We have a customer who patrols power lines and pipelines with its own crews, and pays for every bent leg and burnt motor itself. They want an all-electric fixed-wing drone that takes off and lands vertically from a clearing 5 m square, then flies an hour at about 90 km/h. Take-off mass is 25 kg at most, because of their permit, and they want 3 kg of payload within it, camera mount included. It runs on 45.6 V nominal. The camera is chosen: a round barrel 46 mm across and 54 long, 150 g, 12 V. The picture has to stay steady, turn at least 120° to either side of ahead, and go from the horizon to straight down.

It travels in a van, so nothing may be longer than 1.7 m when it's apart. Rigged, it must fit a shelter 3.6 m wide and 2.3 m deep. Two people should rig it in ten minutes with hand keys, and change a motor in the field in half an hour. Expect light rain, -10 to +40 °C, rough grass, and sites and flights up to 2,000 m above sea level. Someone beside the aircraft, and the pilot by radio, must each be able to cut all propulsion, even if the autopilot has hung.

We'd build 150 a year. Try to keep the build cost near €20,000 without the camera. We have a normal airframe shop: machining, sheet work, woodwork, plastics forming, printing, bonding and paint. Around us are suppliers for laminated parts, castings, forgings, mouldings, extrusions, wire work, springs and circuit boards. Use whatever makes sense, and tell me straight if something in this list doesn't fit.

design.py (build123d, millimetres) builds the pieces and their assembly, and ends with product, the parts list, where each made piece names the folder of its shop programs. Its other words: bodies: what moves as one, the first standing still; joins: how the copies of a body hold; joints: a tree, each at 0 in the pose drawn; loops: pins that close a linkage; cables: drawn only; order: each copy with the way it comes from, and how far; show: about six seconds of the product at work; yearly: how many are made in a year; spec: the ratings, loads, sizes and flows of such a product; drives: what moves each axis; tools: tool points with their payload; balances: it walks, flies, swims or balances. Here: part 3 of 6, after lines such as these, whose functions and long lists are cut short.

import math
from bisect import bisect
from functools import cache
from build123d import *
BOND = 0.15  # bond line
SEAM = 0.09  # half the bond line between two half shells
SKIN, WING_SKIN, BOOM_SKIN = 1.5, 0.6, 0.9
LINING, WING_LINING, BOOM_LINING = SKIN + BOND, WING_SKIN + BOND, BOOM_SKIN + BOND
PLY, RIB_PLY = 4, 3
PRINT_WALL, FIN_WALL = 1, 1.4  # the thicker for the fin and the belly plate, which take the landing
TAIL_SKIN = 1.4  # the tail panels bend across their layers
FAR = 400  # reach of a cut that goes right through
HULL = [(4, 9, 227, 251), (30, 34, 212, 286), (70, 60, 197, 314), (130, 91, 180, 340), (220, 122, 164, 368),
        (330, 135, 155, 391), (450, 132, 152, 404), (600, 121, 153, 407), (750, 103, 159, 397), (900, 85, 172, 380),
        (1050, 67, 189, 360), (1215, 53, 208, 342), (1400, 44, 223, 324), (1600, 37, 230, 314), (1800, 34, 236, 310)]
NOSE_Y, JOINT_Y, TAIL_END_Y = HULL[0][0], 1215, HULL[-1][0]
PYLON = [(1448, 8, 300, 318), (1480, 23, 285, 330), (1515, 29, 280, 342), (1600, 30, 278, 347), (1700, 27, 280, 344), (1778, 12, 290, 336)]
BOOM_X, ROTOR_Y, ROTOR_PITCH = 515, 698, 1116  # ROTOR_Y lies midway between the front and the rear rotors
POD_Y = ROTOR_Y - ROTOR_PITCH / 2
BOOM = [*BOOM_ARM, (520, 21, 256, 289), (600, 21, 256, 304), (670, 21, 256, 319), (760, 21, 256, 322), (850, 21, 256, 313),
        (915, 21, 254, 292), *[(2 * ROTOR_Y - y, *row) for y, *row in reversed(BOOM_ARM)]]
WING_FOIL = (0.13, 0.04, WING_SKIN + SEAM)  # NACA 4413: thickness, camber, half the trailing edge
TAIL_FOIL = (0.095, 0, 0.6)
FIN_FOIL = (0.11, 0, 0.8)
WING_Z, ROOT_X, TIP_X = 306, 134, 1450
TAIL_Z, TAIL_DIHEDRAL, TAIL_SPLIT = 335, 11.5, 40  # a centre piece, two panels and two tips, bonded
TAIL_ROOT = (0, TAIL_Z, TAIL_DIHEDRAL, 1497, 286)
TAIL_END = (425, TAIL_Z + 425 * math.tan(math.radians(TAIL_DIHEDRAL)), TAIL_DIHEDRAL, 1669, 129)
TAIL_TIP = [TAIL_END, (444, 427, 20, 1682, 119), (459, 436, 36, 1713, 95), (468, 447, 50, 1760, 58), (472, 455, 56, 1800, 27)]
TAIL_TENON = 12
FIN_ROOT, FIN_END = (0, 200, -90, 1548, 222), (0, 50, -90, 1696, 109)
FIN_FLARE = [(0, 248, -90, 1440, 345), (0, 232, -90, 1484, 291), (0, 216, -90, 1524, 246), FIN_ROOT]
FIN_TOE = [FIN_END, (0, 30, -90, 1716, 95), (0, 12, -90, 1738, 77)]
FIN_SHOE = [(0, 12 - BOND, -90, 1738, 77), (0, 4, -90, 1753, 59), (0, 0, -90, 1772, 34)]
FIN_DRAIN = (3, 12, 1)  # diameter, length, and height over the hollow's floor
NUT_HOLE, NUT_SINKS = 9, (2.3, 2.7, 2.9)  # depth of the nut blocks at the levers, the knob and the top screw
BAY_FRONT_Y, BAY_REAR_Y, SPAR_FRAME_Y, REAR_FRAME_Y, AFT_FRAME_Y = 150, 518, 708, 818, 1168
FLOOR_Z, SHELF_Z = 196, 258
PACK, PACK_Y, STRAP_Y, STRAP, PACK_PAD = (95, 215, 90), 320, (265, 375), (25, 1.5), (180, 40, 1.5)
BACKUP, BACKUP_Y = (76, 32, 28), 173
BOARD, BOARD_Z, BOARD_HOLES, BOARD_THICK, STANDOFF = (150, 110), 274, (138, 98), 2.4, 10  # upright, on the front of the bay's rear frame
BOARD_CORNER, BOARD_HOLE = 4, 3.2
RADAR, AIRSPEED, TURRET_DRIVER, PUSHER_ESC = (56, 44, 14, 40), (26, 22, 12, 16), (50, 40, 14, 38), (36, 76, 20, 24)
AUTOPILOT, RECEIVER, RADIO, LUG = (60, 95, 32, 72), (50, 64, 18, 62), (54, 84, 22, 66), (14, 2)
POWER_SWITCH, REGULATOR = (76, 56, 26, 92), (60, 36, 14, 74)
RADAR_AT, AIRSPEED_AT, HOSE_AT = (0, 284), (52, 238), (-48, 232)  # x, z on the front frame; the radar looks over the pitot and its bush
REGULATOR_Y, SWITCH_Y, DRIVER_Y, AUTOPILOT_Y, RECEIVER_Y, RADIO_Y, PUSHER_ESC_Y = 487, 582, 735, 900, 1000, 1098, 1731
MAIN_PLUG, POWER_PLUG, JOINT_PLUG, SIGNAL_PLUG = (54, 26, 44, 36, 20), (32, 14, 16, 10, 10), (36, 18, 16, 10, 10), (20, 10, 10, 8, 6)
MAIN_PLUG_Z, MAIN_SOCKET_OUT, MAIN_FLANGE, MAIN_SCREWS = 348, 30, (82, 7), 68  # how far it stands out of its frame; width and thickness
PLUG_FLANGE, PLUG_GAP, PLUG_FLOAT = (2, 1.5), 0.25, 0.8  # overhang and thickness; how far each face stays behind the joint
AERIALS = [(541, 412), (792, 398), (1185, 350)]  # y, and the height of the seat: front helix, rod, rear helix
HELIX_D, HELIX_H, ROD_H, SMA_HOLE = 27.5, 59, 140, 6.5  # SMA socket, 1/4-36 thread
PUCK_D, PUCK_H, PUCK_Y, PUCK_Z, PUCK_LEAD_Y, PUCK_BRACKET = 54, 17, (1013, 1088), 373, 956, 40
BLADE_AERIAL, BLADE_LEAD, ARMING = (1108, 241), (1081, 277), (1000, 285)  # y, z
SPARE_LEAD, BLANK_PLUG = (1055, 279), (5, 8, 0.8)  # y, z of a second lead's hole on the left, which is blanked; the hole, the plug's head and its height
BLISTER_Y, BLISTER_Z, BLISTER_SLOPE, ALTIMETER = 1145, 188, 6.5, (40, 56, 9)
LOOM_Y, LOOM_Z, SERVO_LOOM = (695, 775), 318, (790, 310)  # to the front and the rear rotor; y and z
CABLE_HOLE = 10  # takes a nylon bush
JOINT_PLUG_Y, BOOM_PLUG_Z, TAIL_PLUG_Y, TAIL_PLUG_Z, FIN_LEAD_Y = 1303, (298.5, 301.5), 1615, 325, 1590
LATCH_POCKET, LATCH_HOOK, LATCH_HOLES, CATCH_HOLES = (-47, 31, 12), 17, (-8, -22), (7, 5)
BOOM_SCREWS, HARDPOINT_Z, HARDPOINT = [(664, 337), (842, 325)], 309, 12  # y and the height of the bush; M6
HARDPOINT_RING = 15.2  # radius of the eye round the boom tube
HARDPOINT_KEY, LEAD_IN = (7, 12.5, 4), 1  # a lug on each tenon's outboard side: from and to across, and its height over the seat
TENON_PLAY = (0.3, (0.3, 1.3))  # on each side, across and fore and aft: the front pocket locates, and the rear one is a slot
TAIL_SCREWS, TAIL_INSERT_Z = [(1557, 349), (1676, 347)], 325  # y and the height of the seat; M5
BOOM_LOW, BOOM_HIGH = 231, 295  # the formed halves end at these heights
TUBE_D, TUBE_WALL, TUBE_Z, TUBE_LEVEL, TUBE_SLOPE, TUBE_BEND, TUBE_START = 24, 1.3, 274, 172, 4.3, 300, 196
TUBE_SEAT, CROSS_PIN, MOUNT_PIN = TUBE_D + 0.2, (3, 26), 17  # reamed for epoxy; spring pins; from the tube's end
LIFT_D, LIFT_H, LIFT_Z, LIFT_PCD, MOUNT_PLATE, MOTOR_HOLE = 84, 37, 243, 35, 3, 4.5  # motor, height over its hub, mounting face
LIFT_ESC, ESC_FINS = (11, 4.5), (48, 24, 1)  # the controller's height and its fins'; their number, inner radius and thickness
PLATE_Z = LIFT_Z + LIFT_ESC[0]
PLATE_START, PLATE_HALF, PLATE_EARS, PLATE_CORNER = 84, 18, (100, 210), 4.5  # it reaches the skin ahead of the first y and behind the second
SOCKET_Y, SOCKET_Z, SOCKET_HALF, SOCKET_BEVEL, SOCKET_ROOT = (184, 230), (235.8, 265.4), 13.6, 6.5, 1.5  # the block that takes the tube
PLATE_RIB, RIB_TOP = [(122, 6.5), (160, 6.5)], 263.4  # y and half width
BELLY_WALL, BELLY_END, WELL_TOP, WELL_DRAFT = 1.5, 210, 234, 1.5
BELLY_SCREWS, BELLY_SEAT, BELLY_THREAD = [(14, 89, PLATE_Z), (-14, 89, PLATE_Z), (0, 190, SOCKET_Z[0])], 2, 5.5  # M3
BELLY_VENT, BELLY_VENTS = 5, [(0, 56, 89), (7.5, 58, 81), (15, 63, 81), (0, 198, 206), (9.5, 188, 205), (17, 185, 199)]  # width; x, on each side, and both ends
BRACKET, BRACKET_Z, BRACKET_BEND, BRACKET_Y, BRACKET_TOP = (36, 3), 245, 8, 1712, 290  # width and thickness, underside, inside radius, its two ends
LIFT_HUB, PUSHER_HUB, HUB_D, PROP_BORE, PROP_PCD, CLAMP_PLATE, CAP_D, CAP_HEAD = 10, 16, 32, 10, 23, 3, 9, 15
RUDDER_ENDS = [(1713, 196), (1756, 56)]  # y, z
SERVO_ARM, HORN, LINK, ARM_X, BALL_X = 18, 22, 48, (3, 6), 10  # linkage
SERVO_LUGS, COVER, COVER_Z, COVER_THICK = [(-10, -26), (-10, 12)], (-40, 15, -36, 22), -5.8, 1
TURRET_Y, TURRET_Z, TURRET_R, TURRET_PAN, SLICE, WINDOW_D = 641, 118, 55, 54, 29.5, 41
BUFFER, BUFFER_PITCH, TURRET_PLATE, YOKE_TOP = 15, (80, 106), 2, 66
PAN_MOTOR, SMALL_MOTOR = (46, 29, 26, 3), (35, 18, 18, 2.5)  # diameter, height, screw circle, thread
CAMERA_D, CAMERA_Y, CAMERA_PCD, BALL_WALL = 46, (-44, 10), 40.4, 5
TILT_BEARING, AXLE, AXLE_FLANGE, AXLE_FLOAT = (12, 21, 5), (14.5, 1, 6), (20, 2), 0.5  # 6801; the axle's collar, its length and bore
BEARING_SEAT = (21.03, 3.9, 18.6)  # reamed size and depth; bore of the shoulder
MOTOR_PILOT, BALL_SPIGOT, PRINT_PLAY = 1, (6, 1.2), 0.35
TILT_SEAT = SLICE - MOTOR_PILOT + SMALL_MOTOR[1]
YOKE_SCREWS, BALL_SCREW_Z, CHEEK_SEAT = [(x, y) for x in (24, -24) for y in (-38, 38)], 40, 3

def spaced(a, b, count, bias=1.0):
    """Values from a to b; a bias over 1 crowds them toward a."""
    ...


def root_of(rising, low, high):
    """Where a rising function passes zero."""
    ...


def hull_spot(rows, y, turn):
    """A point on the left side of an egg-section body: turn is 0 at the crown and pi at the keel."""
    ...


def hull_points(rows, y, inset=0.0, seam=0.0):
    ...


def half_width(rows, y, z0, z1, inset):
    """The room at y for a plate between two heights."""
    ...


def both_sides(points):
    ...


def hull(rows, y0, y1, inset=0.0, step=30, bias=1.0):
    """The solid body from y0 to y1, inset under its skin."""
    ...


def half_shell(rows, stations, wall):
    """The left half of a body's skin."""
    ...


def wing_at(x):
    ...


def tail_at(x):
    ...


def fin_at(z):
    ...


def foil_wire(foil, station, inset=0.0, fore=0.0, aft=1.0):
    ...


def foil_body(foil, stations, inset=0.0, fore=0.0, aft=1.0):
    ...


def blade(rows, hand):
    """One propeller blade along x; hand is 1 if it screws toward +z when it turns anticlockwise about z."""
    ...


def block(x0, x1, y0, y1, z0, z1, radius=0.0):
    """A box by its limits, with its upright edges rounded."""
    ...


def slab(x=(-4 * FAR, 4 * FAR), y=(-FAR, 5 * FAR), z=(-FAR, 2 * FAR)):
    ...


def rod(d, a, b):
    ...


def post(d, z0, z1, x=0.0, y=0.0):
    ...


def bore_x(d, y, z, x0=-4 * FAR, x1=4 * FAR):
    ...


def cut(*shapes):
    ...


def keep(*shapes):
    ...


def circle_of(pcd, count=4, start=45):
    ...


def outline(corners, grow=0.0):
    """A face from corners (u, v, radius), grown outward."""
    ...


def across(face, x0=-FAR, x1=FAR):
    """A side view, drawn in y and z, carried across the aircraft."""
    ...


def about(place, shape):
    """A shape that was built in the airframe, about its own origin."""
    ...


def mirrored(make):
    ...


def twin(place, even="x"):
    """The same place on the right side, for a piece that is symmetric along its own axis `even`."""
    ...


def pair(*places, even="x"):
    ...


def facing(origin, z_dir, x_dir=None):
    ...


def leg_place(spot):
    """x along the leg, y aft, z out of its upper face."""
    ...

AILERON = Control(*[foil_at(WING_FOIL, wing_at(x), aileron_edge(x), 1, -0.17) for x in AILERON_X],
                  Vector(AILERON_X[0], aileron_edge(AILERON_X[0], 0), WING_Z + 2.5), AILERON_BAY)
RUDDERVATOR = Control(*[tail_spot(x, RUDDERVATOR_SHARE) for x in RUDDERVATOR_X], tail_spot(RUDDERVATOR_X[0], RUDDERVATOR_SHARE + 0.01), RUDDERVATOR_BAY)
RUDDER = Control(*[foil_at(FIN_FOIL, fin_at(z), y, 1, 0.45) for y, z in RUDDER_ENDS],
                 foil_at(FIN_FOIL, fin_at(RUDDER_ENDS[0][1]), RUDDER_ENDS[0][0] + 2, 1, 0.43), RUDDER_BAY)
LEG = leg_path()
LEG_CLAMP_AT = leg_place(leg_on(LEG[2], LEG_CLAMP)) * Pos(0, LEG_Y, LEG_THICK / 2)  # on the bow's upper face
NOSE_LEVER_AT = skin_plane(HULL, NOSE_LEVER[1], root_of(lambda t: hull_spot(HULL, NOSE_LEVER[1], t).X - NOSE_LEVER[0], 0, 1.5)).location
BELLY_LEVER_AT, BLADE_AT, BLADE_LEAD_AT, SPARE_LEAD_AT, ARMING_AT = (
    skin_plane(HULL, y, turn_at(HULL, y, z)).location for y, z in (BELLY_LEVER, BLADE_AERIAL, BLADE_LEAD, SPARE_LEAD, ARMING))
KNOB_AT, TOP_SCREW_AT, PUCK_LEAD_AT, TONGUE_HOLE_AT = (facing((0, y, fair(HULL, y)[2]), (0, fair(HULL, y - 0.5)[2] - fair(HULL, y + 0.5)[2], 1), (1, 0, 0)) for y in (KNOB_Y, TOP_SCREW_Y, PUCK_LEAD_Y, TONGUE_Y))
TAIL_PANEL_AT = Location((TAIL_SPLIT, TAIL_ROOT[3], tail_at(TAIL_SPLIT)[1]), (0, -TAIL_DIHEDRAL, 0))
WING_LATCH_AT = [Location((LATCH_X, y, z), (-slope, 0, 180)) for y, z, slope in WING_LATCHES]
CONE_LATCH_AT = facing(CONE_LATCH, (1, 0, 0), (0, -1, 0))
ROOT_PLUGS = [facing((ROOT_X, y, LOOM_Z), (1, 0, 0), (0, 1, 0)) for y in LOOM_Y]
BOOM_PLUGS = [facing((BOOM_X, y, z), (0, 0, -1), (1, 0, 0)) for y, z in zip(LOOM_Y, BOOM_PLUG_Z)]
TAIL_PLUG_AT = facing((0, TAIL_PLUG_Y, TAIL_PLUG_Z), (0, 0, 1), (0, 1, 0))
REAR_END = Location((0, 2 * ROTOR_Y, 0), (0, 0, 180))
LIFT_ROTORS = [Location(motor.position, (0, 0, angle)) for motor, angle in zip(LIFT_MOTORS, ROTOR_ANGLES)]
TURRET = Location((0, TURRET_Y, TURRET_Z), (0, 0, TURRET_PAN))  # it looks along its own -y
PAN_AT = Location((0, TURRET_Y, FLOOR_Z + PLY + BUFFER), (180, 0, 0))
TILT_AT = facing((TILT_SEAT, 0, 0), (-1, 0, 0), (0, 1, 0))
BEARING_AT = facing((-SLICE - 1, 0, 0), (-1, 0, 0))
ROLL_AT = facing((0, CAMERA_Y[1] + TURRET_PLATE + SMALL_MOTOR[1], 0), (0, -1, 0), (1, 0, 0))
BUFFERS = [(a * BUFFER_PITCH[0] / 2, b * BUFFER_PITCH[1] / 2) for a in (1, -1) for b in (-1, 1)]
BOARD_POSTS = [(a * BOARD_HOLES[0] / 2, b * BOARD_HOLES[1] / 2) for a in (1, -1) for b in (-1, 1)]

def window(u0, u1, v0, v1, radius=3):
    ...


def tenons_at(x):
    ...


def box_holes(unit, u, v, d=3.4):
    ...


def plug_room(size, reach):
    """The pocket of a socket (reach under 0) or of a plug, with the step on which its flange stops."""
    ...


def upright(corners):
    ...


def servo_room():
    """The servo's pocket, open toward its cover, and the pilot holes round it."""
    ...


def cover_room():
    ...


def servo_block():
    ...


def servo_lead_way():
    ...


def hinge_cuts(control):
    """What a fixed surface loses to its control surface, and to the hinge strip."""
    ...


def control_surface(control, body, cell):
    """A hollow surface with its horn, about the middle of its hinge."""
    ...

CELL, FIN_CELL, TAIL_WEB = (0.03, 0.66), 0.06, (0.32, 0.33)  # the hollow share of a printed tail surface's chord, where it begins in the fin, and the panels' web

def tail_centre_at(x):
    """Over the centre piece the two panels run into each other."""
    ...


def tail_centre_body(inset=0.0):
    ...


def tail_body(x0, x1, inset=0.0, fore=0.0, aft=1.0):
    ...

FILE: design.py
def make_tail_centre():
    sides = lambda *shapes: [*shapes, *[shape.mirror(Plane.YZ) for shape in shapes]]
    with BuildPart() as part:
        add(tail_centre_body())
        posts = [post(17, 0, FAR, 0, y) for y, _ in TAIL_SCREWS] + [block(-9, 9, TAIL_PLUG_Y - 13, TAIL_PLUG_Y + 13, 0, FAR)]
        cut(tail_centre_body(PRINT_WALL).cut(*posts))
        add(sides(tail_body(TAIL_SPLIT - 1, TAIL_SPLIT + TAIL_TENON, TAIL_SKIN + BOND, CELL[0] + 0.004, CELL[1] - 0.004)))
        cut(*sides(tail_body(TAIL_SPLIT - 9, TAIL_SPLIT + TAIL_TENON + 1, TAIL_SKIN + 1.8, CELL[0] + 0.03, CELL[1] - 0.02)))
        for y, seat in TAIL_SCREWS:
            cut(post(5.5, 0, FAR, 0, y), post(11, seat, FAR, 0, y))
        cut(TAIL_PLUG_AT * plug_room(SIGNAL_PLUG, 18), bore_x(10, TAIL_PLUG_Y, TAIL_PLUG_Z + 15, -12, 12))
    return part.part


@cache
def make_left_tail_panel():
    with BuildPart() as part:
        add(tail_body(TAIL_SPLIT + SEAM, TAIL_END[0] - BOND))
        web = tail_body(TAIL_END[0] / 2, TAIL_END[0] - TAIL_TENON - 2, 0.5, *TAIL_WEB)
        cut(tail_body(TAIL_SPLIT - 2, TAIL_END[0] + 2, TAIL_SKIN, *CELL).cut(RUDDERVATOR.servo * servo_block(), web))
        cut(*hinge_cuts(RUDDERVATOR), *[RUDDERVATOR.servo * room for room in (*servo_room(), cover_room(), servo_lead_way())])
    return about(TAIL_PANEL_AT, part.part)


def along_tail(side=1):
    """Outward along a tail panel, at a third of its chord."""
    root, end = (Vector(side * x, lead + chord / 3, z) for x, z, _, lead, chord in (TAIL_ROOT, TAIL_END))
    return (end - root).normalized()


@cache
def make_left_tail_tip():
    with BuildPart() as part:
        add(foil_body(TAIL_FOIL, TAIL_TIP))
        extrude(Face(foil_wire(TAIL_FOIL, TAIL_END, TAIL_SKIN + BOND, CELL[0] + 0.004, CELL[1] - 0.004)), TAIL_TENON, dir=-along_tail())
        cut(foil_body(TAIL_FOIL, [tail_at(TAIL_END[0] + 1.5), *TAIL_TIP[1:-1]], PRINT_WALL + 0.1, 0.1, 0.76))
        extrude(Face(foil_wire(TAIL_FOIL, tail_at(TAIL_END[0] + 3), TAIL_SKIN + PRINT_WALL + 0.3, 0.08, 0.62)), TAIL_TENON + 5, dir=-along_tail(), mode=Mode.SUBTRACT)
    return part.part


def make_right_tail_tip():
    return mirrored(make_left_tail_tip)


def make_right_tail_panel():
    return mirrored(make_left_tail_panel)


@cache
def make_left_ruddervator():
    return control_surface(RUDDERVATOR, tail_body(40, TAIL_END[0]), tail_body(35, TAIL_END[0] + 5, 1.1, 0.775, 0.9))


def make_right_ruddervator():
    return mirrored(make_left_ruddervator)


def make_tail_saddle():
    cone = lambda inset: hull(HULL, PYLON[0][0] - 20, TAIL_END_Y, inset)
    with BuildPart() as part:
        add(hull(PYLON, PYLON[0][0], PYLON[-1][0], step=20))
        cut(cone(-BOND), tail_centre_body().translate((0, 0, -0.05)))
        cut(block(-30, 30, tail_centre_at(0)[3] - 0.3, TAIL_SCREWS[0][0] - 20, tail_centre_at(0)[1] - 0.8, FAR))  # so that the tail lifts off
        walls = [slab(y=(y - 7, y + 7)) for y, _ in TAIL_SCREWS] + [slab(y=(TAIL_PLUG_Y - 12, TAIL_PLUG_Y + 12))]
        cut(hull(PYLON, PYLON[1][0] - 10, PYLON[-1][0] - 20, 1.6, 20).cut(*walls))
        cut(TAIL_PLUG_AT * plug_room(SIGNAL_PLUG, -20), *[post(6, 0, FAR, 0, y) for y, _ in TAIL_SCREWS])
    return part.part


def make_fin():
    """Rain that runs in by the lead's hole drains from the hollow's floor into the foot of the rudder's gap."""
    (gap, floor), (drain, length, rise) = RUDDER_ENDS[1], FIN_DRAIN
    with BuildPart() as part:
        for stations in ([FIN_ROOT, FIN_END], FIN_FLARE, FIN_TOE):
            add(foil_body(FIN_FOIL, stations))
        cut(hull(HULL, FIN_FLARE[0][3] - 20, TAIL_END_Y, -BOND))
        cut(foil_body(FIN_FOIL, [fin_at(245), fin_at(floor)], FIN_WALL, FIN_CELL, 0.52) - RUDDER.servo * servo_block())
        cut(rod(drain, (0, gap - length, floor + rise), (0, gap, floor + rise)))
        cut(foil_body(FIN_FOIL, [fin_at(245), fin_at(FIN_ROOT[1] + 4)], FIN_WALL, 0.535, 0.8))
        cut(*hinge_cuts(RUDDER), *[RUDDER.servo * room for room in (*servo_room(), cover_room(), servo_lead_way())])
        cut(block(-2.1, 2.1, FIN_TOE[-1][3] + 13.9, FIN_TOE[-1][3] + 40.1, 0, FIN_TOE[-1][1] + 8.2))
    return part.part


def make_rudder():
    return control_surface(RUDDER, foil_body(FIN_FOIL, [fin_at(220), fin_at(35)]), foil_body(FIN_FOIL, [fin_at(225), fin_at(30)], 0.85, 0.81, 0.93))


def make_fin_shoe():
    with BuildPart() as part:
        add(foil_body(FIN_FOIL, FIN_SHOE))
        add(block(-2, 2, FIN_TOE[-1][3] + 14, FIN_TOE[-1][3] + 40, FIN_SHOE[0][1], FIN_TOE[-1][1] + 8))
    return part.part


# ================================================================ booms
BOOM_STATIONS = spaced(BOOM[0][0], ROTOR_Y, 34, 1.6)
BOOM_STATIONS += [2 * ROTOR_Y - y for y in BOOM_STATIONS[-2::-1]]
CAP_SPOTS = [(x, POD_Y + y) for x, y in circle_of(LIFT_PCD)]
TUBE_RUN = (ROTOR_Y - TUBE_LEVEL - TUBE_START) / math.cos(math.radians(TUBE_SLOPE))
TUBE_END = Location((0, ROTOR_Y - TUBE_LEVEL, TUBE_Z), (TUBE_SLOPE - 90, 0, 0)) * Pos(0, 0, -TUBE_RUN)  # z runs aft along the tube
CROSS_PINS = [facing(at, (1, 0, 0)) for at in (*[(end * TUBE_END * Pos(0, 0, MOUNT_PIN)).position for end in (Location(), REAR_END)],
                                               *[(0, y, TUBE_Z) for y, _ in BOOM_SCREWS])]  # of the motor plates, then of the hardpoints


def crown_at(x, y):
    return hull_spot(BOOM, y, root_of(lambda t: hull_spot(BOOM, y, t).X - abs(x), 0, 1.5)).Z


def boom_drilling():
    return [(Pos(x, at, crown_at(x, y)), CAP_D + 0.1) for x, y in CAP_SPOTS if x > 0 for at in (y, 2 * ROTOR_Y - y)]


@cache
def make_left_boom_shell():
    with BuildPart() as part:
        add(half_shell(BOOM, BOOM_STATIONS, BOOM_SKIN))
        keep(slab(z=(BOOM_LOW, BOOM_HIGH)))
        cut(*[place * post(d, -5, 5) for place, d in boom_drilling()])
    return part.part


def make_right_boom_shell():
    return mirrored(make_left_boom_shell)


def make_boom_tube():
    """The leads run beside it, and its only holes
    lie on its neutral axis: drilled in one jig, they set the distances of hardpoints and motors."""
    end = TUBE_END.position
    with BuildPart() as part:
        with BuildLine():
            path = FilletPolyline(end, (0, ROTOR_Y - TUBE_LEVEL, TUBE_Z), (0, ROTOR_Y + TUBE_LEVEL, TUBE_Z), (0, 2 * ROTOR_Y - end.Y, end.Z), radius=TUBE_BEND)
        with BuildSketch(Plane(TUBE_END)):
            Circle(TUBE_D / 2)
            Circle(TUBE_D / 2 - TUBE_WALL, mode=Mode.SUBTRACT)
        sweep(path=path)
        cut(*[place * post(CROSS_PIN[0], -TUBE_D, TUBE_D) for place in CROSS_PINS])
    return part.part


def make_boom_hardpoint():
    """Pinned and bonded to the tube with its lug outboard, which keys the boom to its own wing."""
    half, seat, (near, far, high), neck = HARDPOINT / 2, HARDPOINT_Z - TUBE_Z, HARDPOINT_KEY, BOOM_HIGH - TUBE_Z
    with BuildPart() as part:
        with BuildSketch():
            Circle(HARDPOINT_RING)
            add(outline([(-half, 0, 0), (half, 0, 0), (half, neck - 1, 1.5), (far, neck + 1, 0), (far, seat + high - LEAD_IN, 0), (far - LEAD_IN, seat + high, 0),
                         (near + LEAD_IN, seat + high, 0), (near, seat + high - LEAD_IN, 0), (near, seat, 0), (LEAD_IN / 2 - half, seat, 0), (-half, seat - LEAD_IN, 0)]))
            fillet([v for v in vertices() if abs(abs(v.X) - half) < 0.01 and v.Y < HARDPOINT_RING], 3)
            Circle(TUBE_SEAT / 2, mode=Mode.SUBTRACT)
        extrude(amount=half, both=True)
        cut(rod(6, (0, 0, 0), (0, FAR, 0)), bore_x(CROSS_PIN[0], 0, 0))  # M6
    return part.part


def make_boom_saddle():
    y0, y1 = 572, 896
    front, rear = (y for y, _ in BOOM_SCREWS)
    skirt = [(y0 - 1, BOOM_HIGH + BOND, 0), (y0 - 1, TUBE_Z + 4, 0), (front - 30, TUBE_Z + 4, 0), (front + 10, TUBE_Z - 4, 0), (rear - 50, TUBE_Z - 4, 0),
             (rear - 10, TUBE_Z + 4, 0), (y1 + 1, TUBE_Z + 4, 0), (y1 + 1, BOOM_HIGH + BOND, 0)]  # deeper beside the plugs' pockets
    pockets = [block(-30, 30, a, b, TUBE_Z, BOOM_HIGH + roof) for a, b, roof in ((y0 + 9, 611, -2), (620, 649, -0.6), (711, 759, 1), (791, 827, 4), (857, y1 - 9, 4))]
    ways = [block(*x, *y, TUBE_Z, BOOM_HIGH - 0.6) for x in ((-30, -7.6), (7.6, 30)) for y in ((y0 - 1, LOOM_Y[0]), (LOOM_Y[1], y1 + 1))]  # the leads pass each side of the hardpoints
    with BuildPart() as part:
        add(hull(BOOM, y0, y1, step=20) & slab(z=(BOOM_HIGH + BOND, FAR)))
        add(hull(BOOM, y0, y1, BOOM_LINING, 20) & across(outline(skirt), -30, 30))
        cut(Solid.extrude(Face(foil_wire(WING_FOIL, wing_at(BOOM_X), -0.2)), (60, 0, 0)).translate((-BOOM_X - 30, 0, 0)))
        cut(Solid.extrude(Face(foil_wire(WING_FOIL, wing_at(BOOM_X - 22), -0.2, aft=0.08)), (60, 0, 0)).translate((-BOOM_X - 8, 0, 0)))  # either wing's nose
        cut(block(-30, 30, wing_at(BOOM_X - 22)[3] - 0.2, FAR * 3, WING_Z, FAR))
        cut(rod(TUBE_D + 0.3, (0, y0 - 1, TUBE_Z), (0, y1 + 1, TUBE_Z)), *[Pos(-BOOM_X, 0, 0) * place * plug_room(POWER_PLUG, 30) for place in BOOM_PLUGS])
        for (y, _), play in zip(BOOM_SCREWS, TENON_PLAY[1]):
            slot, lug = HARDPOINT / 2 + play, HARDPOINT_KEY[1] + TENON_PLAY[0]
            cut(rod(TUBE_D + 7, (0, y - slot, TUBE_Z), (0, y + slot, TUBE_Z)), block(-lug, lug, y - slot, y + slot, TUBE_Z, FAR))
        cut(hull(BOOM, y0 - 2, y1 + 2, BOOM_LINING + 1.6, 20) & solid_of(block(-30, 30, y0 - 1, y1 + 1, TUBE_Z - 20, TUBE_Z + 5), *pockets, *ways))
    return part.part


def plate_face():
    """The motor plate in plan: narrow over the motor; at both ends its upper edge meets the skin, and epoxy fills the wedge below."""
    skin = lambda y0, y1: [(half_width(BOOM, y, PLATE_Z, PLATE_Z + MOUNT_PLATE, BOOM_SKIN + 0.05), y, 0) for y in spaced(y0, y1, 3)]
    (front, rear), y0 = PLATE_EARS, SOCKET_Y[0]
    edge = [*skin(PLATE_START, front), (PLATE_HALF, front + 10, PLATE_CORNER), (PLATE_HALF, y0 + 4, PLATE_CORNER), (SOCKET_HALF, y0 + 14, PLATE_CORNER),
            (SOCKET_HALF, rear, PLATE_CORNER), *skin(rear, SOCKET_Y[1])]
    return outline([*edge, *[(-x, y, radius) for x, y, radius in reversed(edge)]])


def rib_face():
    """The rib and the socket in plan."""
    edge = [*[(half, y, PLATE_CORNER) for y, half in PLATE_RIB], (SOCKET_HALF, SOCKET_Y[0], 0), (SOCKET_HALF, SOCKET_Y[1], 0)]
    return outline([*edge, *[(-x, y, radius) for x, y, radius in reversed(edge)]])


PLATE_WINDOW = (-9, 9, 96, 116, PLATE_CORNER)


def make_motor_plate():
    """One piece from solid, with no weld: the controller and the motor hang under it, and its rib runs into a socket in which the tube is bonded and pinned.."""
    (y0, y1), (low, high), half, bevel = SOCKET_Y, SOCKET_Z, SOCKET_HALF, SOCKET_BEVEL
    with BuildPart() as part:
        extrude(Pos(0, 0, PLATE_Z) * plate_face(), MOUNT_PLATE, dir=(0, 0, 1))
        extrude(Pos(0, 0, PLATE_Z) * rib_face(), RIB_TOP - PLATE_Z, dir=(0, 0, 1))
        add(block(-half, half, y0, y1, low, high))
        fillet([edge for edge in part.edges().filter_by(Axis.X) if (edge.center() - Vector(0, y0, PLATE_Z)).length < 0.01], SOCKET_ROOT)
        for z, way_in in ((low, 1), (high, -1)):
            for side in (-1, 1):
                corner = [(side * (half - bevel), y0 - FAR, z), (side * half, y0 - FAR, z), (side * half, y0 - FAR, z + way_in * bevel)]
                extrude(Face(Wire.make_polygon(corner)), 2 * FAR, dir=(0, 1, 0), mode=Mode.SUBTRACT)
        extrude(window(*PLATE_WINDOW), FAR, dir=(0, 0, 1), mode=Mode.SUBTRACT)
        cut(TUBE_END * post(TUBE_SEAT, 0, FAR), CROSS_PINS[0] * post(CROSS_PIN[0], -half, half), *[post(MOTOR_HOLE, 0, FAR, x, y) for x, y in CAP_SPOTS])
        cut(*[post(3, z, z + BELLY_THREAD, x, y) for x, y, z in BELLY_SCREWS])  # M3
    return part.part


BELLY_TOP = BOOM_LOW - BOND


def belly_body():
    with BuildPart() as part:
        add(hull(BOOM, BOOM[0][0], 230, step=9, bias=1.2) & slab(y=(0, BELLY_END), z=(0, BOOM_LOW - 1)))
        extrude(faces().filter_by(Plane.XY).sort_by(Axis.Z)[-1], 1 - BOND)
    return part.part


def belly_room():
    return hull(BOOM, BOOM[0][0] + 4, 230, BELLY_WALL, 9, 1.2)


def well(x, y, d, top):
    depth = 36
    return Solid.make_cone(d / 2 + depth * math.tan(math.radians(WELL_DRAFT)), d / 2, depth, Plane((x, y, top - depth)))


def belly_wells():
    """The wells round the motor and the screws' heads, and the screws' holes."""
    return [well(0, POD_Y, LIFT_D + 2.4, WELL_TOP), *[well(x, y, d, top) for x, y, z in BELLY_SCREWS for d, top in ((6.4, z - BELLY_SEAT), (3.4, z))]]


def belly_bosses():
    """The walls of the wells, and a web that joins the rear screw's to the motor's."""
    walls = [(0, POD_Y, LIFT_D + 2.4, WELL_TOP), *[(x, y, 6.4, z) for x, y, z in BELLY_SCREWS], (0, BELLY_SCREWS[2][1] - 4.5, 3.5, WELL_TOP)]
    return [well(x, y, d + 2 * BELLY_WALL, top) for x, y, d, top in walls]


def belly_vents():
    return [block(x - BELLY_VENT / 2, x + BELLY_VENT / 2, y0, y1, LIFT_Z - 30, BELLY_TOP, 1.5) for across_x, y0, y1 in BELLY_VENTS for x in tenons_at(across_x)]


def make_pod_belly():
    """Closes a pod from below. The motor's fan draws air in at its slots, between the controller's fins, and through the windings."""
    with BuildPart() as part:
        add(belly_body())
        cut(belly_room().cut(*belly_bosses()), *belly_vents())
        add([boss & slab(z=(BELLY_TOP, FAR)) for boss in belly_bosses()])
        for room in belly_wells():
            cut(room)
    return part.part


def make_pod_tip():
    y, half, keel, crown = BOOM[0]
    front = [Vector(half / 3 * math.sin(turn), y - 2, (keel + crown) / 2 + half / 3 * math.cos(turn)) for turn in spaced(0, math.pi, 17)]
    with BuildPart() as part:
        loft([Face(both_sides(front)), Face(both_sides(hull_points(BOOM, y - BOND)))])
        add(hull(BOOM, y - BOND, y + 4, BOOM_LINING, 1))
    return part.part


def make_clamp_plate():
    with BuildPart() as part:
        with BuildSketch():
            Circle(HUB_D / 2 + 1)
            Circle(3, mode=Mode.SUBTRACT)
            with Locations(*circle_of(PROP_PCD)):
                Circle(1.7, mode=Mode.SUBTRACT)
        extrude(amount=CLAMP_PLATE / 2, both=True)
    return part.part


# ================================================================ turret
def make_turret_plate():
    with BuildPart() as part:
        with BuildSketch():
            RectangleRounded(BUFFER_PITCH[0] + 18, BUFFER_PITCH[1] + 18, 9)
            with Locations(*BUFFERS):
                Circle(2.25, mode=Mode.SUBTRACT)
            with Locations(*circle_of(PAN_MOTOR[2])):
                Circle(1.7, mode=Mode.SUBTRACT)
            with Locations((0, -42), (0, 42)):
                SlotOverall(52, 24, mode=Mode.SUBTRACT)
            Circle(CABLE_HOLE / 2, mode=Mode.SUBTRACT)
        extrude(amount=TURRET_PLATE / 2, both=True)
    return part.part


def gimbal_plate(d, motor, holes, width=None):
    with BuildPart() as part:
        with BuildSketch():
            RectangleRounded(width, d, 2) if width else Circle(d / 2)
            Circle(CABLE_HOLE / 2, mode=Mode.SUBTRACT)
            with Locations(*circle_of(motor[2])):
                Circle(motor[3] / 2 + 0.2, mode=Mode.SUBTRACT)
            for x, y, size in holes:
                with Locations((x, y)):
                    Circle(size / 2, mode=Mode.SUBTRACT)
        extrude(amount=TURRET_PLATE / 2, both=True)
    return part.part


def make_pan_flange():
    return gimbal_plate(2 * TURRET_R, PAN_MOTOR, [(x, y, 3.2) for x, y in YOKE_SCREWS])


def make_roll_plate():
    return gimbal_plate(40, SMALL_MOTOR, [], 2 * (SLICE - 2.6))


def make_camera_plate():
    return gimbal_plate(CAMERA_D + 2, SMALL_MOTOR, [(x, y, 2.9) for x, y in circle_of(CAMERA_PCD)])


@cache
def cheek():
    inner = SLICE + 1
    with BuildPart() as part:
        with BuildSketch(Plane.XZ):
            with BuildLine():
                Polyline((TURRET_R, 0), (TURRET_R, YOKE_TOP), (0, YOKE_TOP), (0, -TURRET_R))
                RadiusArc((0, -TURRET_R), (TURRET_R, 0), -TURRET_R)
            make_face()
        revolve(axis=Axis.Z)
        cut(slab(x=(-FAR, 0.05)), bore_x(2 * TURRET_R + 2.4, 0, 0, -1, inner), slab(x=(-1, inner), z=(-FAR, 36)))
        room = post(2 * TURRET_R - 4, 0, FAR).fuse(Solid.make_sphere(TURRET_R - 2, angle2=0)) & slab(x=(inner + 2, FAR))
        cut(room - bore_x(SMALL_MOTOR[0] + 6, 0, 0))
        cut((post(2 * TURRET_R - 4, 39, FAR) & slab(x=(2, inner + 3))).cut(bore_x(2 * TURRET_R + 6.4, 0, 0), *[post(9, 0, FAR, x, y) for x, y in YOKE_SCREWS]))
        cut(post(34, YOKE_TOP - 3, FAR))
        cut(*[post(2.3, YOKE_TOP - 9, FAR, x, y) for x, y in YOKE_SCREWS if x > 0])
    return part.part


def make_motor_cheek():
    with BuildPart() as part:
        add(cheek())
        cut(bore_x(SMALL_MOTOR[0] + 1.5, 0, 0, 0, TILT_SEAT - 2 * MOTOR_PILOT), bore_x(SMALL_MOTOR[0] + PRINT_PLAY, 0, 0, 0, TILT_SEAT))  # the stator's pilot
        cut(block(TILT_SEAT - 1, TILT_SEAT + 2.5, -3.5, 3.5, -3, 30))  # for the lead
        for y, z in circle_of(SMALL_MOTOR[2]):
            cut(bore_x(2.9, y, z, 0), bore_x(5.2, y, z, TILT_SEAT + CHEEK_SEAT))
    return part.part


def make_bearing_cheek():
    """The reamer runs out in a groove, ahead of the shoulder on which the bearing stops."""
    (d, depth, shoulder), width = BEARING_SEAT, TILT_BEARING[2]
    with BuildPart() as part:
        add(cheek().mirror(Plane.YZ))
        cut(*[BEARING_AT * room for room in (post(d, -1, width), post(d + 0.8, depth, width), post(shoulder, 0, width + 7), Solid.make_cone(d / 2 + 0.4, d / 2 - 0.1, 0.5))])
    return part.part


def make_tilt_axle():
    """Its flange floats in the ball until the yoke's screws are tight, and the epoxy sets with both bearings in line."""
    (bore, _, width), (collar, length, hole), (flange, thick) = TILT_BEARING, AXLE, AXLE_FLANGE
    with BuildPart() as part:
        add([post(flange, -length - thick, -length), post(collar, -length, 0), post(bore + 0.005, 0, width)])
        chamfer(part.edges().sort_by(Axis.Z)[-1], 0.4)
        cut(post(hole, -length - thick, width))
    return part.part


WINDOW_Y = -49
ROLL_PLATE_Y = CAMERA_Y[1] + 1.5 * TURRET_PLATE + SMALL_MOTOR[1]


@cache
def ball_half():
    sphere = lambda r: Solid.make_sphere(r, Plane.YZ, angle1=0)
    with BuildPart() as part:
        add(sphere(TURRET_R) & slab(x=(0.02, SLICE)))
        room = sphere(TURRET_R - 2) & slab(x=(0, SLICE - BALL_WALL), y=(CAMERA_Y[0] - 1.5, FAR))
        cut(room.cut(*[bore_x(10, 0, side * BALL_SCREW_Z) for side in (-1, 1)]))
        cut(rod(WINDOW_D + 0.2, (0, WINDOW_Y, 0), (0, -FAR, 0)), rod(WINDOW_D - 4, (0, 0, 0), (0, -FAR, 0)))
        cut(block(0, SLICE - 2.5, ROLL_PLATE_Y - 1.1, ROLL_PLATE_Y + 1.1, -20.1, 20.1))
    return part.part


def make_motor_ball_half():
    with BuildPart() as part:
        add(ball_half())
        cut(block(0, SLICE - 3, 0, ROLL_PLATE_Y - 3, -3.5, 3.5), bore_x(8, 0, 0))  # for the lead
        cut(bore_x(SMALL_MOTOR[0] + PRINT_PLAY, 0, 0, SLICE - MOTOR_PILOT, FAR))  # the rotor's pilot
        for side in (-1, 1):
            cut(bore_x(2.3, 0, side * BALL_SCREW_Z, -1, 10), bore_x(BALL_SPIGOT[0] + PRINT_PLAY, 0, side * BALL_SCREW_Z, -1, BALL_SPIGOT[1] + 0.2))
        for y, z in circle_of(SMALL_MOTOR[2]):
            cut(bore_x(2.9, y, z), bore_x(5.2, y, z, 0, SLICE - MOTOR_PILOT - CHEEK_SEAT))
    return part.part


def make_bearing_ball_half():
    with BuildPart() as part:
        add(ball_half().mirror(Plane.YZ))
        cut(bore_x(AXLE_FLANGE[0] + 2 * AXLE_FLOAT, 0, 0, -FAR, AXLE_FLANGE[1] + BOND - SLICE))
        for side in (-1, 1):
            add(bore_x(BALL_SPIGOT[0], 0, side * BALL_SCREW_Z, -1, BALL_SPIGOT[1]))
            cut(bore_x(3.2, 0, side * BALL_SCREW_Z), bore_x(6.2, 0, side * BALL_SCREW_Z, -FAR, BALL_SPIGOT[1] - CHEEK_SEAT))
    return part.part


# ================================================================ power board
def make_power_board():
    with BuildPart() as part:
        with BuildSketch():
            RectangleRounded(*BOARD, BOARD_CORNER)
            with Locations(*BOARD_POSTS):
                Circle(BOARD_HOLE / 2, mode=Mode.SUBTRACT)
        extrude(amount=BOARD_THICK)
    return part.part


# ================================================================ bought parts
def cap_screw(d, length):
    head, key = {3: (5.5, 2.5), 4: (7, 3), 5: (8.5, 4), 6: (10, 5)}[d]
    with BuildPart() as part:
        add(post(head, 0, d))
        chamfer(part.edges().sort_by(Axis.Z)[-1], d / 12)
        add(post(d, -length, 0))
        with BuildSketch(Plane.XY.offset(d)):
            RegularPolygon(key / 2, 6, major_radius=False)
        extrude(amount=-0.55 * d, mode=Mode.SUBTRACT)
    return part.part


def button_screw(d, length):
    head, high, key = {2.5: (4.7, 1.4, 1.5), 3: (5.7, 1.65, 2), 4: (7.6, 2.2, 2.5), 5: (9.5, 2.75, 3)}[d]
    with BuildPart() as part:
        with BuildSketch(Plane.XZ):
            Polygon((0, -length), (d / 2, -length), (d / 2, 0), (head / 2, 0), (head / 2, 0.15 * high), (0.42 * head, 0.55 * high), (0.24 * head, high), (0, high), align=None)
        revolve(axis=Axis.Z)
        with BuildSketch(Plane.XY.offset(high)):
            RegularPolygon(key / 2, 6, major_radius=False)
        extrude(amount=-0.65 * high, mode=Mode.SUBTRACT)
    return part.part

def tapping_screw(d, length):
    head, high = 1.9 * d, 0.83 * d
    with BuildPart() as part:
        with BuildSketch(Plane.XZ):
            Polygon((0, -length), (0.1 * d, -length), (d / 2, 0.8 * d - length), (d / 2, 0), (head / 2, 0), (head / 2, 0.58 * high), (head / 3, high), (0, high), align=None)
        revolve(axis=Axis.Z)
        cut(*[block(-a, a, -b, b, high / 2, high) for a, b in ((d / 2, d / 10), (d / 10, d / 2))])
    return part.part


def sleeve(outer, inner, z0, z1):
    with BuildPart() as part:
        with BuildSketch(Plane.XY.offset(z0)):
            Circle(outer / 2)
            Circle(inner / 2, mode=Mode.SUBTRACT)
        extrude(amount=z1 - z0)
    return part.part


def solid_of(*shapes, less=()):
    with BuildPart() as part:
        add(list(shapes))
        if less:
            cut(*less)
    return part.part


def pin(d, length, bore=0.0):
    """A dowel, or a spring pin; it stands on z = 0."""
    with BuildPart() as part:
        add(post(d, 0, length))
        chamfer(part.edges().filter_by(GeomType.CIRCLE), d / 8)
        if bore:
            cut(post(bore, 0, length))
    return part.part


def lock_nut(d):
    flats, body, high = {2: (4, 1.6, 2.2), 5: (8, 4.7, 6.2), 10: (16, 8.4, 11.4)}[d]
    with BuildPart() as part:
        with BuildSketch():
            RegularPolygon(flats / 2, 6, major_radius=False)
        extrude(amount=body)
        add(Pos(0, 0, body) * Solid.make_cone(0.47 * flats, 0.4 * flats, high - body))
        cut(post(d, 0, high))
    return part.part


def hexagon(flats, d, height):
    with BuildPart() as part:
        with BuildSketch():
            RegularPolygon(flats / 2, 6, major_radius=False)
            Circle(d / 2, mode=Mode.SUBTRACT)
        extrude(amount=height)
    return part.part


def cable_bush(length):
    return solid_of(post(CABLE_HOLE - 0.1, -length, 0), post(CABLE_HOLE + 2, 0, 0.8), less=[post(8.4, -length, 1)])


def grommet(size):
    hole, bore, flange, thick = size
    with BuildPart() as part:
        add([post(flange, 0, thick), post(flange, -SKIN - thick, -SKIN)])
        fillet(part.edges(), 0.4 * thick)
        add(post(hole, -SKIN, 0))
        cut(post(bore, -SKIN - thick, thick))
    return part.part


def make_blank_plug():
    hole, head, high = BLANK_PLUG
    return solid_of(Solid.make_cone(head / 2, head / 2 - high, high), post(hole, -SKIN - 0.2, 0), Pos(0, 0, -SKIN - 1.7) * Solid.make_cone(hole / 2 - 0.5, hole / 2 + 0.5, 1.5))


def make_screw_cap():
    barb = Pos(0, 0, -BOOM_SKIN - 2.3) * Solid.make_cone(CAP_D / 2 - 0.5, CAP_D / 2 + 0.7, 2)
    return solid_of(post(CAP_D + 0.3, -BOOM_SKIN - 0.3, 0.3), barb, Pos(0, 0, 0.3) * Solid.make_cone(CAP_HEAD / 2, CAP_HEAD / 2 - 1, 0.6))


def make_buffer():
    """A waist of soft gel between two threaded end plates."""
    with BuildPart() as part:
        with BuildSketch(Plane.XZ):
            Rectangle(BUFFER / 2, BUFFER, align=Align.MIN)
            with Locations((BUFFER / 2 + 3, BUFFER / 2)):
                Circle(6, mode=Mode.SUBTRACT)
        revolve(axis=Axis.Z)
        cut(post(4, 0, 4.5), post(4, BUFFER - 4.5, BUFFER))
    return part.part


def make_lever_screw():
    with BuildPart() as part:
        add([post(4, -10, 0), post(8, 0, 2.5), block(0, 15, -2, 2, 0.9, 2.5)])
        add(rod(3.6, (14, 0, 2), (17, 0, 11)))
    return part.part


def make_knob_screw():
    with BuildPart() as part:
        add(post(22, 2, 9))
        fillet(part.edges().sort_by(Axis.Z)[-1], 4)
        add([post(9, 0, 2), post(4, -10, 0)])
    return part.part


def unit_box(size, hole=(3, 6)):
    """A bought box that stands on z = 0, with two holes from its base: M3 and blind, or right through."""
    w, length, h, _ = size
    with BuildPart() as part:
        add(block(-w / 2, w / 2, -length / 2, length / 2, 0, h, 3))
        chamfer(part.faces().sort_by(Axis.Z)[-1].edges(), 1)
        cut(*[post(hole[0], 0, hole[1], x, y) for x, y, _ in box_holes(size, 0, 0)])
    return part.part


def lugged_box(size):
    reach = size[3] / 2 + LUG[0] / 2
    return solid_of(unit_box(size), block(-reach, reach, -LUG[0] / 2, LUG[0] / 2, 0, LUG[1], 4), less=[post(d, 0, LUG[1], x, y) for x, y, d in box_holes(size, 0, 0, 4.5)])


def make_altimeter():
    w, length, h = ALTIMETER
    return solid_of(block(-w / 2, w / 2, -length / 2, length / 2, 0, h - BOND, 4))


def make_lift_controller():
    """Its fins face the motor's open base, so all air that the motor draws passes between them. It touches the motor only with four bosses, which the screws clamp."""
    (high, gap), (count, inner, thick) = LIFT_ESC, ESC_FINS
    with BuildPart() as part:
        add([post(LIFT_D, gap, high), *[post(9, 0, gap, x, y) for x, y in circle_of(LIFT_PCD)]])
        with BuildSketch(Plane.XY.offset(gap)):
            with PolarLocations((LIFT_D / 2 + inner) / 2, count):
                Rectangle(LIFT_D / 2 - inner - 0.2, thick)
        extrude(amount=0.5 - gap)
        add([block(13, 20, 34, 42, gap + 0.5, high - 0.5), block(-20, -13, 34, 42, gap + 0.5, high - 0.5), block(24, 33, -32, -22, gap + 0.5, high - 0.5)])  # terminals of the supply and of the motor
        cut(*[post(4.5, 0, high, x, y) for x, y in circle_of(LIFT_PCD)])
    return part.part


def battery_pack(size):
    return solid_of(block(-size[0] / 2, size[0] / 2, -size[1] / 2, size[1] / 2, 0, size[2], 5))


def battery_strap(half, height):
    loop = lambda grow: block(-half - 0.15 - grow, half + 0.15 + grow, -STRAP[0] / 2, STRAP[0] / 2, -PLY - 0.05 - grow, height + 0.05 + grow)
    return solid_of(loop(STRAP[1]), less=[loop(0)])


def plug_body(size, z0, z1, wider=0.0, deeper=0.0):
    return block(-size[0] / 2 - wider, size[0] / 2 + wider, -size[1] / 2 - deeper, size[1] / 2 + deeper, z0, z1)


def plug_nose(size, *steps):
    """Keyed by its slanted ends; each step is a height, and how much the nose is grown there."""
    corners = lambda w, d: [(-w, d), (1.5 - w, -d), (w - 1.5, -d), (w, d)]
    return Solid.make_loft([Wire.make_polygon([(x, y, z) for x, y in corners(size[0] / 2 - 3.3 + grow, size[1] / 2 - 3.3 + grow)]) for z, grow in steps], ruled=True)


def nose_room(size, face):
    return plug_nose(size, (face, 0.8), (face - 1, 0.1), (-size[4] - 0.5, 0.1))


def nose_of(size, face):
    return plug_nose(size, (face, 0), (1.5 - size[4], 0), (-size[4], -0.8))


def socket(size):
    """Its insert floats in its shell, and the funnel draws it onto the plug's nose."""
    (over, thick), wall = PLUG_FLANGE, 1.2
    moat = plug_body(size, 2 - size[2], 0, -wall, -wall) - plug_body(size, -size[2], 0, -wall - PLUG_FLOAT, -wall - PLUG_FLOAT)
    return solid_of(plug_body(size, -size[2], -PLUG_GAP), plug_body(size, -PLUG_GAP - thick, -PLUG_GAP, 0, over), less=[nose_room(size, -PLUG_GAP), moat])


def plug(size):
    over, thick = PLUG_FLANGE
    return solid_of(plug_body(size, PLUG_GAP, size[3]), plug_body(size, PLUG_GAP, PLUG_GAP + thick, 0, over), nose_of(size, PLUG_GAP))


MAIN_FLANGE_Z = -MAIN_SOCKET_OUT - PLY
MAIN_HOLES = [(x, 0) for x in tenons_at(MAIN_SCREWS / 2)]


def make_main_socket():
    top, flange = MAIN_PLUG[1] / 2, plug_body(MAIN_PLUG, MAIN_FLANGE_Z - MAIN_FLANGE[1], MAIN_FLANGE_Z, (MAIN_FLANGE[0] - MAIN_PLUG[0]) / 2)
    notch, threads = block(-9, 9, top - 1, top, -13, -8), [post(4, MAIN_FLANGE_Z - MAIN_FLANGE[1], MAIN_FLANGE_Z, x, y) for x, y in MAIN_HOLES]
    return solid_of(plug_body(MAIN_PLUG, -MAIN_PLUG[2], 0), flange, less=[nose_room(MAIN_PLUG, 0), notch, *threads])


def make_main_plug():
    """Its latch rocks on a web and snaps into the socket's notch. The thumb that grips the plug presses its pad, which lies under the open nose hatch."""
    top, length = MAIN_PLUG[1] / 2, MAIN_PLUG[3]
    latch = [(top - 1, 10), (top + 3, 10), (top + 4, 26), (top + 4, 42), (top + 7.5, 42), (top + 6.5, 26), (top + 5, 10), (top + 2, -12.5), (top + 0.3, -12.5),
             (top - 0.7, -9), (top - 0.7, -8.1), (top + 0.3, -8.1), (top + 3, 8.8), (top - 1, 8.8)]
    with BuildPart() as part:
        add([plug_body(MAIN_PLUG, 0, length), nose_of(MAIN_PLUG, 0)])
        add([plug_body(MAIN_PLUG, z - 2, z, 1.5) for z in spaced(length - 18, length, 4)])  # ribs to grip
        add(across(outline([(y, z, 0) for y, z in latch]), -8, 8))
    return part.part


def make_arming_button():
    return solid_of(post(12, -18, 0), post(15, 0, 1.5), post(9, 1.5, 2.5))


def make_stop_button():
    return solid_of(post(12, -18, 0), post(15, 0, 1.5), post(11, 1.5, 5))


def make_aerial_socket():
    return solid_of(post(6.35, -12, 8), post(9.4, -2, 0))


def make_helix_aerial():
    with BuildPart() as part:
        add(post(HELIX_D - 1.5, 0, HELIX_H))
        fillet(part.edges().sort_by(Axis.Z)[-1], 2.5)
        add(post(HELIX_D, 0, 17))
        cut(post(6.35, 0, 8.5))
    return part.part


def make_rod_aerial():
    with BuildPart() as part:
        with BuildSketch(Plane.XZ):
            Polygon((0, 0), (5, 0), (5, 14), (6.5, 15), (6.5, 36), (5.8, 40), (5.8, ROD_H - 2), (4, ROD_H), (0, ROD_H), align=None)
        revolve(axis=Axis.Z)
        cut(post(6.35, 0, 8.5))
    return part.part


def make_puck():
    with BuildPart() as part:
        add(post(PUCK_D, 0, PUCK_H))
        fillet(part.edges().sort_by(Axis.Z)[-1], 8)
        fillet(part.edges().sort_by(Axis.Z)[0], 4)
    return part.part


def make_blade_aerial():
    with BuildPart() as part:
        add(BLADE_AT * Rot(0, 0, 42) * block(-29, 29, -5, 5, -8, 4, 3))
        cut(hull(HULL, BLADE_AERIAL[0] - 50, BLADE_AERIAL[0] + 50, -BOND))
    return part.part


def make_latch_base():
    """Spring toggle latch 52 x 21, drawn shut: its pivot lies above x = 0 and its bail reaches toward +x."""
    with BuildPart() as part:
        with BuildSketch(Plane.XZ):
            with Locations((0, 6.2)):
                Circle(3.5)
            Rectangle(7, 6.2, align=(Align.CENTER, Align.MIN))
        extrude(amount=4.85, both=True)
        cut(block(-5, 5, -3.85, 3.85, 1, 12))
        add([block(-33, 0, -4.85, 4.85, 0, 1), rod(2.5, (0, -6.7, 6.2), (0, 6.7, 6.2))])
        add([block(-33, -32.2, -2.5, 2.5, 0, 13.9), block(-33, -30, -2.5, 2.5, 13.1, 13.9)])  # the safety catch, over the lever's tail
        cut(*[post(3.2, 0, 1, x) for x in LATCH_HOLES])
    return part.part


def make_latch_lever():
    with BuildPart() as part:
        with BuildSketch(Plane.XZ):
            Polygon((-31, 12), (-26, 10), (-22, 9), (-7, 2.4), (2.5, 2.4), (4.6, 6.2), (2, 11), (-26, 11), (-31, 13), align=None)
        extrude(amount=6, both=True)
        cut(block(-25, 10, -5, 5, 0, 10), rod(2.6, (0, -7, 6.2), (0, 7, 6.2)), rod(2.1, (-5, -7, 4.6), (-5, 7, 4.6)))
        cut(*[post(6.2, 0, 14, x) for x in LATCH_HOLES])  # the screws are driven through the lever
    return part.part


def make_latch_bail():
    """A spring in each barrel, squeezed 1.5 when the latch is shut, draws the joint home with 90 N in all."""
    with BuildPart() as part:
        with BuildLine():
            path = FilletPolyline(*[(x, y, 4.6) for x, y in ((-5, -5), (-5, -8.2), (LATCH_HOOK + 1, -8.2), (LATCH_HOOK + 1, 8.2), (-5, 8.2), (-5, 5))], radius=1.6)
        with BuildSketch(Plane((-5, -5, 4.6), z_dir=(0, -1, 0))):
            Circle(1)
        sweep(path=path)
        add([rod(4.6, (5.5, y, 4.6), (15, y, 4.6)) for y in (-8.2, 8.2)])
    return part.part


def make_catch_plate():
    with BuildPart() as part:
        add(block(0, 11, -9, 9, 0, 1, 1.5))
        with BuildSketch(Plane.XZ):
            Polygon((-1, 0), (1, 0), (1, 1), (0, 1), (0, 6.2), (0.8, 7.4), (2, 7.8), (2, 8.8), (0.2, 8.2), (-1, 6.5), align=None)
        extrude(amount=4.75, both=True)
        with BuildSketch():
            with Locations(*[(CATCH_HOLES[0], side * CATCH_HOLES[1]) for side in (-1, 1)]):
                Circle(1.55)
        extrude(amount=1, mode=Mode.SUBTRACT)
    return part.part


def air_holes(d, high):
    return [post(d / 6, 0, high, x, y) for x, y in circle_of(0.66 * d, 6)]


def outrunner_stator(d, bell, pcd, fan=None):
    """Base, bearing tube and wound stator; it stands on z = 0. Where the bell is a fan, air passes through base and windings."""
    with BuildPart() as part:
        add(post(d, 0, 7))
        chamfer(part.edges().sort_by(Axis.Z)[0], 1.5)
        add([post(26, 7, bell - 6), post(d - 9, 11, bell - 7)])
        cut(post(12.06, 2, bell), *[post(4, 0, 7, x, y) for x, y in circle_of(pcd)], *(air_holes(d, bell) if fan else ()))
    return part.part


def outrunner_rotor(d, bell, high, shaft, holes=(), fan=None):
    """Bell with its magnets, shaft and propeller seat; its face has air holes, or is a centrifugal fan."""
    with BuildPart() as part:
        add(post(d, 7.6, bell))
        chamfer(part.edges().sort_by(Axis.Z)[-1], 2)
        cut(post(d - 8, 0, bell - 5.8))
        if fan:
            count, width, height = fan
            outlet = upright([(0.24 * d, -width / 4, 0), (d / 2, -width / 2, 0), (d / 2, width / 2, 0), (0.24 * d, width / 4, 0)]) & slab(z=(bell - 2.2 - height, bell - 2.2))
            cut(*[Rot(0, 0, 360 * k / count) * outlet for k in range(count)])
        else:
            cut(*air_holes(d, bell))
        add([post(12, 2.1, bell), post(HUB_D, bell - 1, high), post(PROP_BORE, high, high + shaft)])
        if holes:
            cut(*[post(3, high - 9, high, x, y) for x, y in holes])
    return part.part


def propeller(rows, hand, hub, holes=()):
    with BuildPart() as part:
        add(post(HUB_D, -hub / 2, hub / 2))
        one = blade(rows, hand)
        add([one, one.rotate(Axis.Z, 180)])
        cut(post(PROP_BORE + 0.06, -hub, hub), *[post(3.2, -hub, hub, x, y) for x, y in holes])
    return part.part


def gimbal_stator(motor):
    """A slip ring lies in the motor's shaft."""
    d, high, pcd, thread = motor
    return solid_of(post(d, 0, high / 2), less=[post(9.06, 1, high), *[post(thread, 0, 6, x, y) for x, y in circle_of(pcd)]])


def gimbal_rotor(motor):
    d, high, pcd, thread = motor
    return solid_of(post(d, high / 2 + 0.2, high), post(9, 1.2, high), less=[post(thread, high - 6, high, x, y) for x, y in circle_of(pcd)])


def make_camera():
    """Daylight and thermal sensors in one barrel; it stands on its rear face."""
    length = CAMERA_Y[1] - CAMERA_Y[0]
    lenses = [post(20, length - 3, length, 0, 7), post(11, length - 3, length, 0, -11)]
    return solid_of(post(CAMERA_D, 0, length), less=[post(25, 0, 2.5), *lenses, *[post(2.5, 0, 6, x, y) for x, y in circle_of(CAMERA_PCD)]])


def make_servo_case():
    """Wing servo 30 x 10 x 35 with flat lugs; its output runs along +x from the origin."""
    with BuildPart() as part:
        add(block(-32, 0, -22, 8, -5, 5, 1))
        add(block(SERVO_LUGS[0][0] - 3.5, SERVO_LUGS[0][0] + 3.5, SERVO_LUGS[0][1] - 3, SERVO_LUGS[1][1] + 3, -0.75, 0.75, 2))
        cut(bore_x(6.06, 0, 0, -6, 0), *[post(2.4, -1, 1, x, y) for x, y in SERVO_LUGS])
    return part.part


def make_servo_output():
    """The 25-tooth spline with its arm."""
    with BuildPart() as part:
        with BuildSketch(Plane.YZ.offset(ARM_X[0])):
            Circle(4.4)
            with Locations((0, -SERVO_ARM / 2)):
                SlotCenterToCenter(SERVO_ARM, 5.6, rotation=90)
            with Locations((0, -SERVO_ARM)):
                Circle(1.1, mode=Mode.SUBTRACT)
        extrude(amount=ARM_X[1] - ARM_X[0])
        add(bore_x(6, 0, 0, -5.9, ARM_X[0]))
    return part.part


LINK_STUD = 5.5


def make_link_ball():
    stud = BALL_X - ARM_X[1]
    return solid_of(Solid.make_sphere(2.4, Plane.YZ), bore_x(2.4, 0, 0, -stud, 0), bore_x(4.5, 0, 0, -stud, 1.5 - stud), bore_x(2, 0, 0, -stud - LINK_STUD, -stud))


def make_link_socket():
    shapes = bore_x(7.4, 0, 0, -1.5, 1.5), rod(3, (0, 2, 0), (0, 6, 0)), rod(4.6, (0, 5.5, 0), (0, 16, 0))
    return solid_of(*shapes, less=[Solid.make_sphere(2.44, Plane.YZ), rod(2, (0, 8, 0), (0, 16, 0))])


# ================================================================ where the copies stand
DOWN = Rot(180, 0, 0)
HERE = Location()
SURFACES = [("left aileron", AILERON, 20), ("right aileron", AILERON, 20), ("left ruddervator", RUDDERVATOR, 25),
            ("right ruddervator", RUDDERVATOR, 25), ("rudder", RUDDER, 25)]  # and the throw to each side
ROTORS = ["front left rotor", "front right rotor", "rear left rotor", "rear right rotor"]
HANDS = [-1, 1, 1, -1]  # 1 turns anticlockwise, seen from above


def at_controls(spot, even="y"):
    """One place at each control surface."""
    return [twin(spot(control), even) if "right" in name else spot(control) for name, control, _ in SURFACES]


def screws_on(places, spots, z, flip=False):
    """Screws in a pattern at each place, their heads bearing at z; flipped, they point toward +z."""
    return [place * Pos(x, y, z) * (DOWN if flip else HERE) for place in places for x, y, *_ in spots]


def shelf_at(z):
    return Pos(0, 0, z + PLY / 2)


def spanwise(y, z):
    return facing((0, y, z), (1, 0, 0))


RADAR_PLACE, AIRSPEED_PLACE = (facing((x, BAY_FRONT_Y, z), (0, -1, 0), (1, 0, 0)) for x, z in (RADAR_AT, AIRSPEED_AT))
AUTOPILOT_AT, RECEIVER_AT, RADIO_AT = (Pos(0, y, SHELF_Z + PLY) for y in (AUTOPILOT_Y, RECEIVER_Y, RADIO_Y))
REGULATOR_AT, SWITCH_AT = Pos(0, REGULATOR_Y, FLOOR_Z + PLY), Pos(0, SWITCH_Y, SHELF_Z) * DOWN
DRIVER_AT, PUSHER_ESC_AT = Pos(0, DRIVER_Y, FLOOR_Z + PLY), Pos(0, PUSHER_ESC_Y, BRACKET_Z + BRACKET[1])
UNITS = [(RADAR_PLACE, RADAR, PLY), (AIRSPEED_PLACE, AIRSPEED, PLY), (DRIVER_AT, TURRET_DRIVER, PLY), (PUSHER_ESC_AT, PUSHER_ESC, BRACKET[1])]
UNIT_SCREWS = [screw for place, size, base in UNITS for screw in screws_on([place], box_holes(size, 0, 0), -base, True)]
LUGGED = [(AUTOPILOT_AT, AUTOPILOT), (RECEIVER_AT, RECEIVER), (RADIO_AT, RADIO), (REGULATOR_AT, REGULATOR), (SWITCH_AT, POWER_SWITCH)]
SHELF_NUTS, LUG_SCREWS = ([lug for place, size in LUGGED for lug in screws_on([place], box_holes(size, 0, 0), z)] for z in (1.1 - PLY, LUG[1]))
DECK_AT, BACKUP_AT = Pos(0, TURRET_Y, FLOOR_Z), Pos(0, BACKUP_Y, FLOOR_Z + PLY)
HATCH_SCREWS = [*pair(NOSE_LEVER_AT), *pair(BELLY_LEVER_AT), KNOB_AT, TOP_SCREW_AT]
HATCH_NUTS = [place * Pos(0, 0, -NUT_SINKS[k]) for place, k in zip(HATCH_SCREWS, (0, 0, 0, 0, 1, 2))]
LATCHES = [*pair(*WING_LATCH_AT, even="y"), *pair(CONE_LATCH_AT, even="y")]
PLUGS, SOCKET_CARRIERS = [*pair(*ROOT_PLUGS), *pair(*BOOM_PLUGS)], pair(*BOOM_PLUGS, even="y")
AERIAL_AT = [Pos(0, y, z) for y, z in AERIALS]
BUSHES = [pair(Pos(BOOM_X, y, z)) for y, z in BOOM_SCREWS]
HANGING = [rotor * DOWN for rotor in LIFT_ROTORS]
PROPS = [rotor * Pos(0, 0, -LIFT_H - LIFT_HUB / 2) for rotor in LIFT_ROTORS]
FEET, LEG_CLAMPS = pair(leg_place(LEG[-1]), even="z"), pair(LEG_CLAMP_AT)
PAN_ROTOR_AT = TURRET * Pos(0, 0, YOKE_TOP + TURRET_PLATE + PAN_MOTOR[1]) * DOWN
SMALL_MOTORS = [TURRET * TILT_AT, TURRET * ROLL_AT]
TILT_BEARING_AT = TURRET * BEARING_AT
CABLE_BUSHES = [PAN_AT * Pos(0, 0, -TURRET_PLATE) * DOWN, PAN_ROTOR_AT * Pos(0, 0, PAN_MOTOR[1] + TURRET_PLATE),
                SMALL_MOTORS[1] * Pos(0, 0, -TURRET_PLATE) * DOWN, SMALL_MOTORS[1] * Pos(0, 0, SMALL_MOTOR[1] + TURRET_PLATE)]
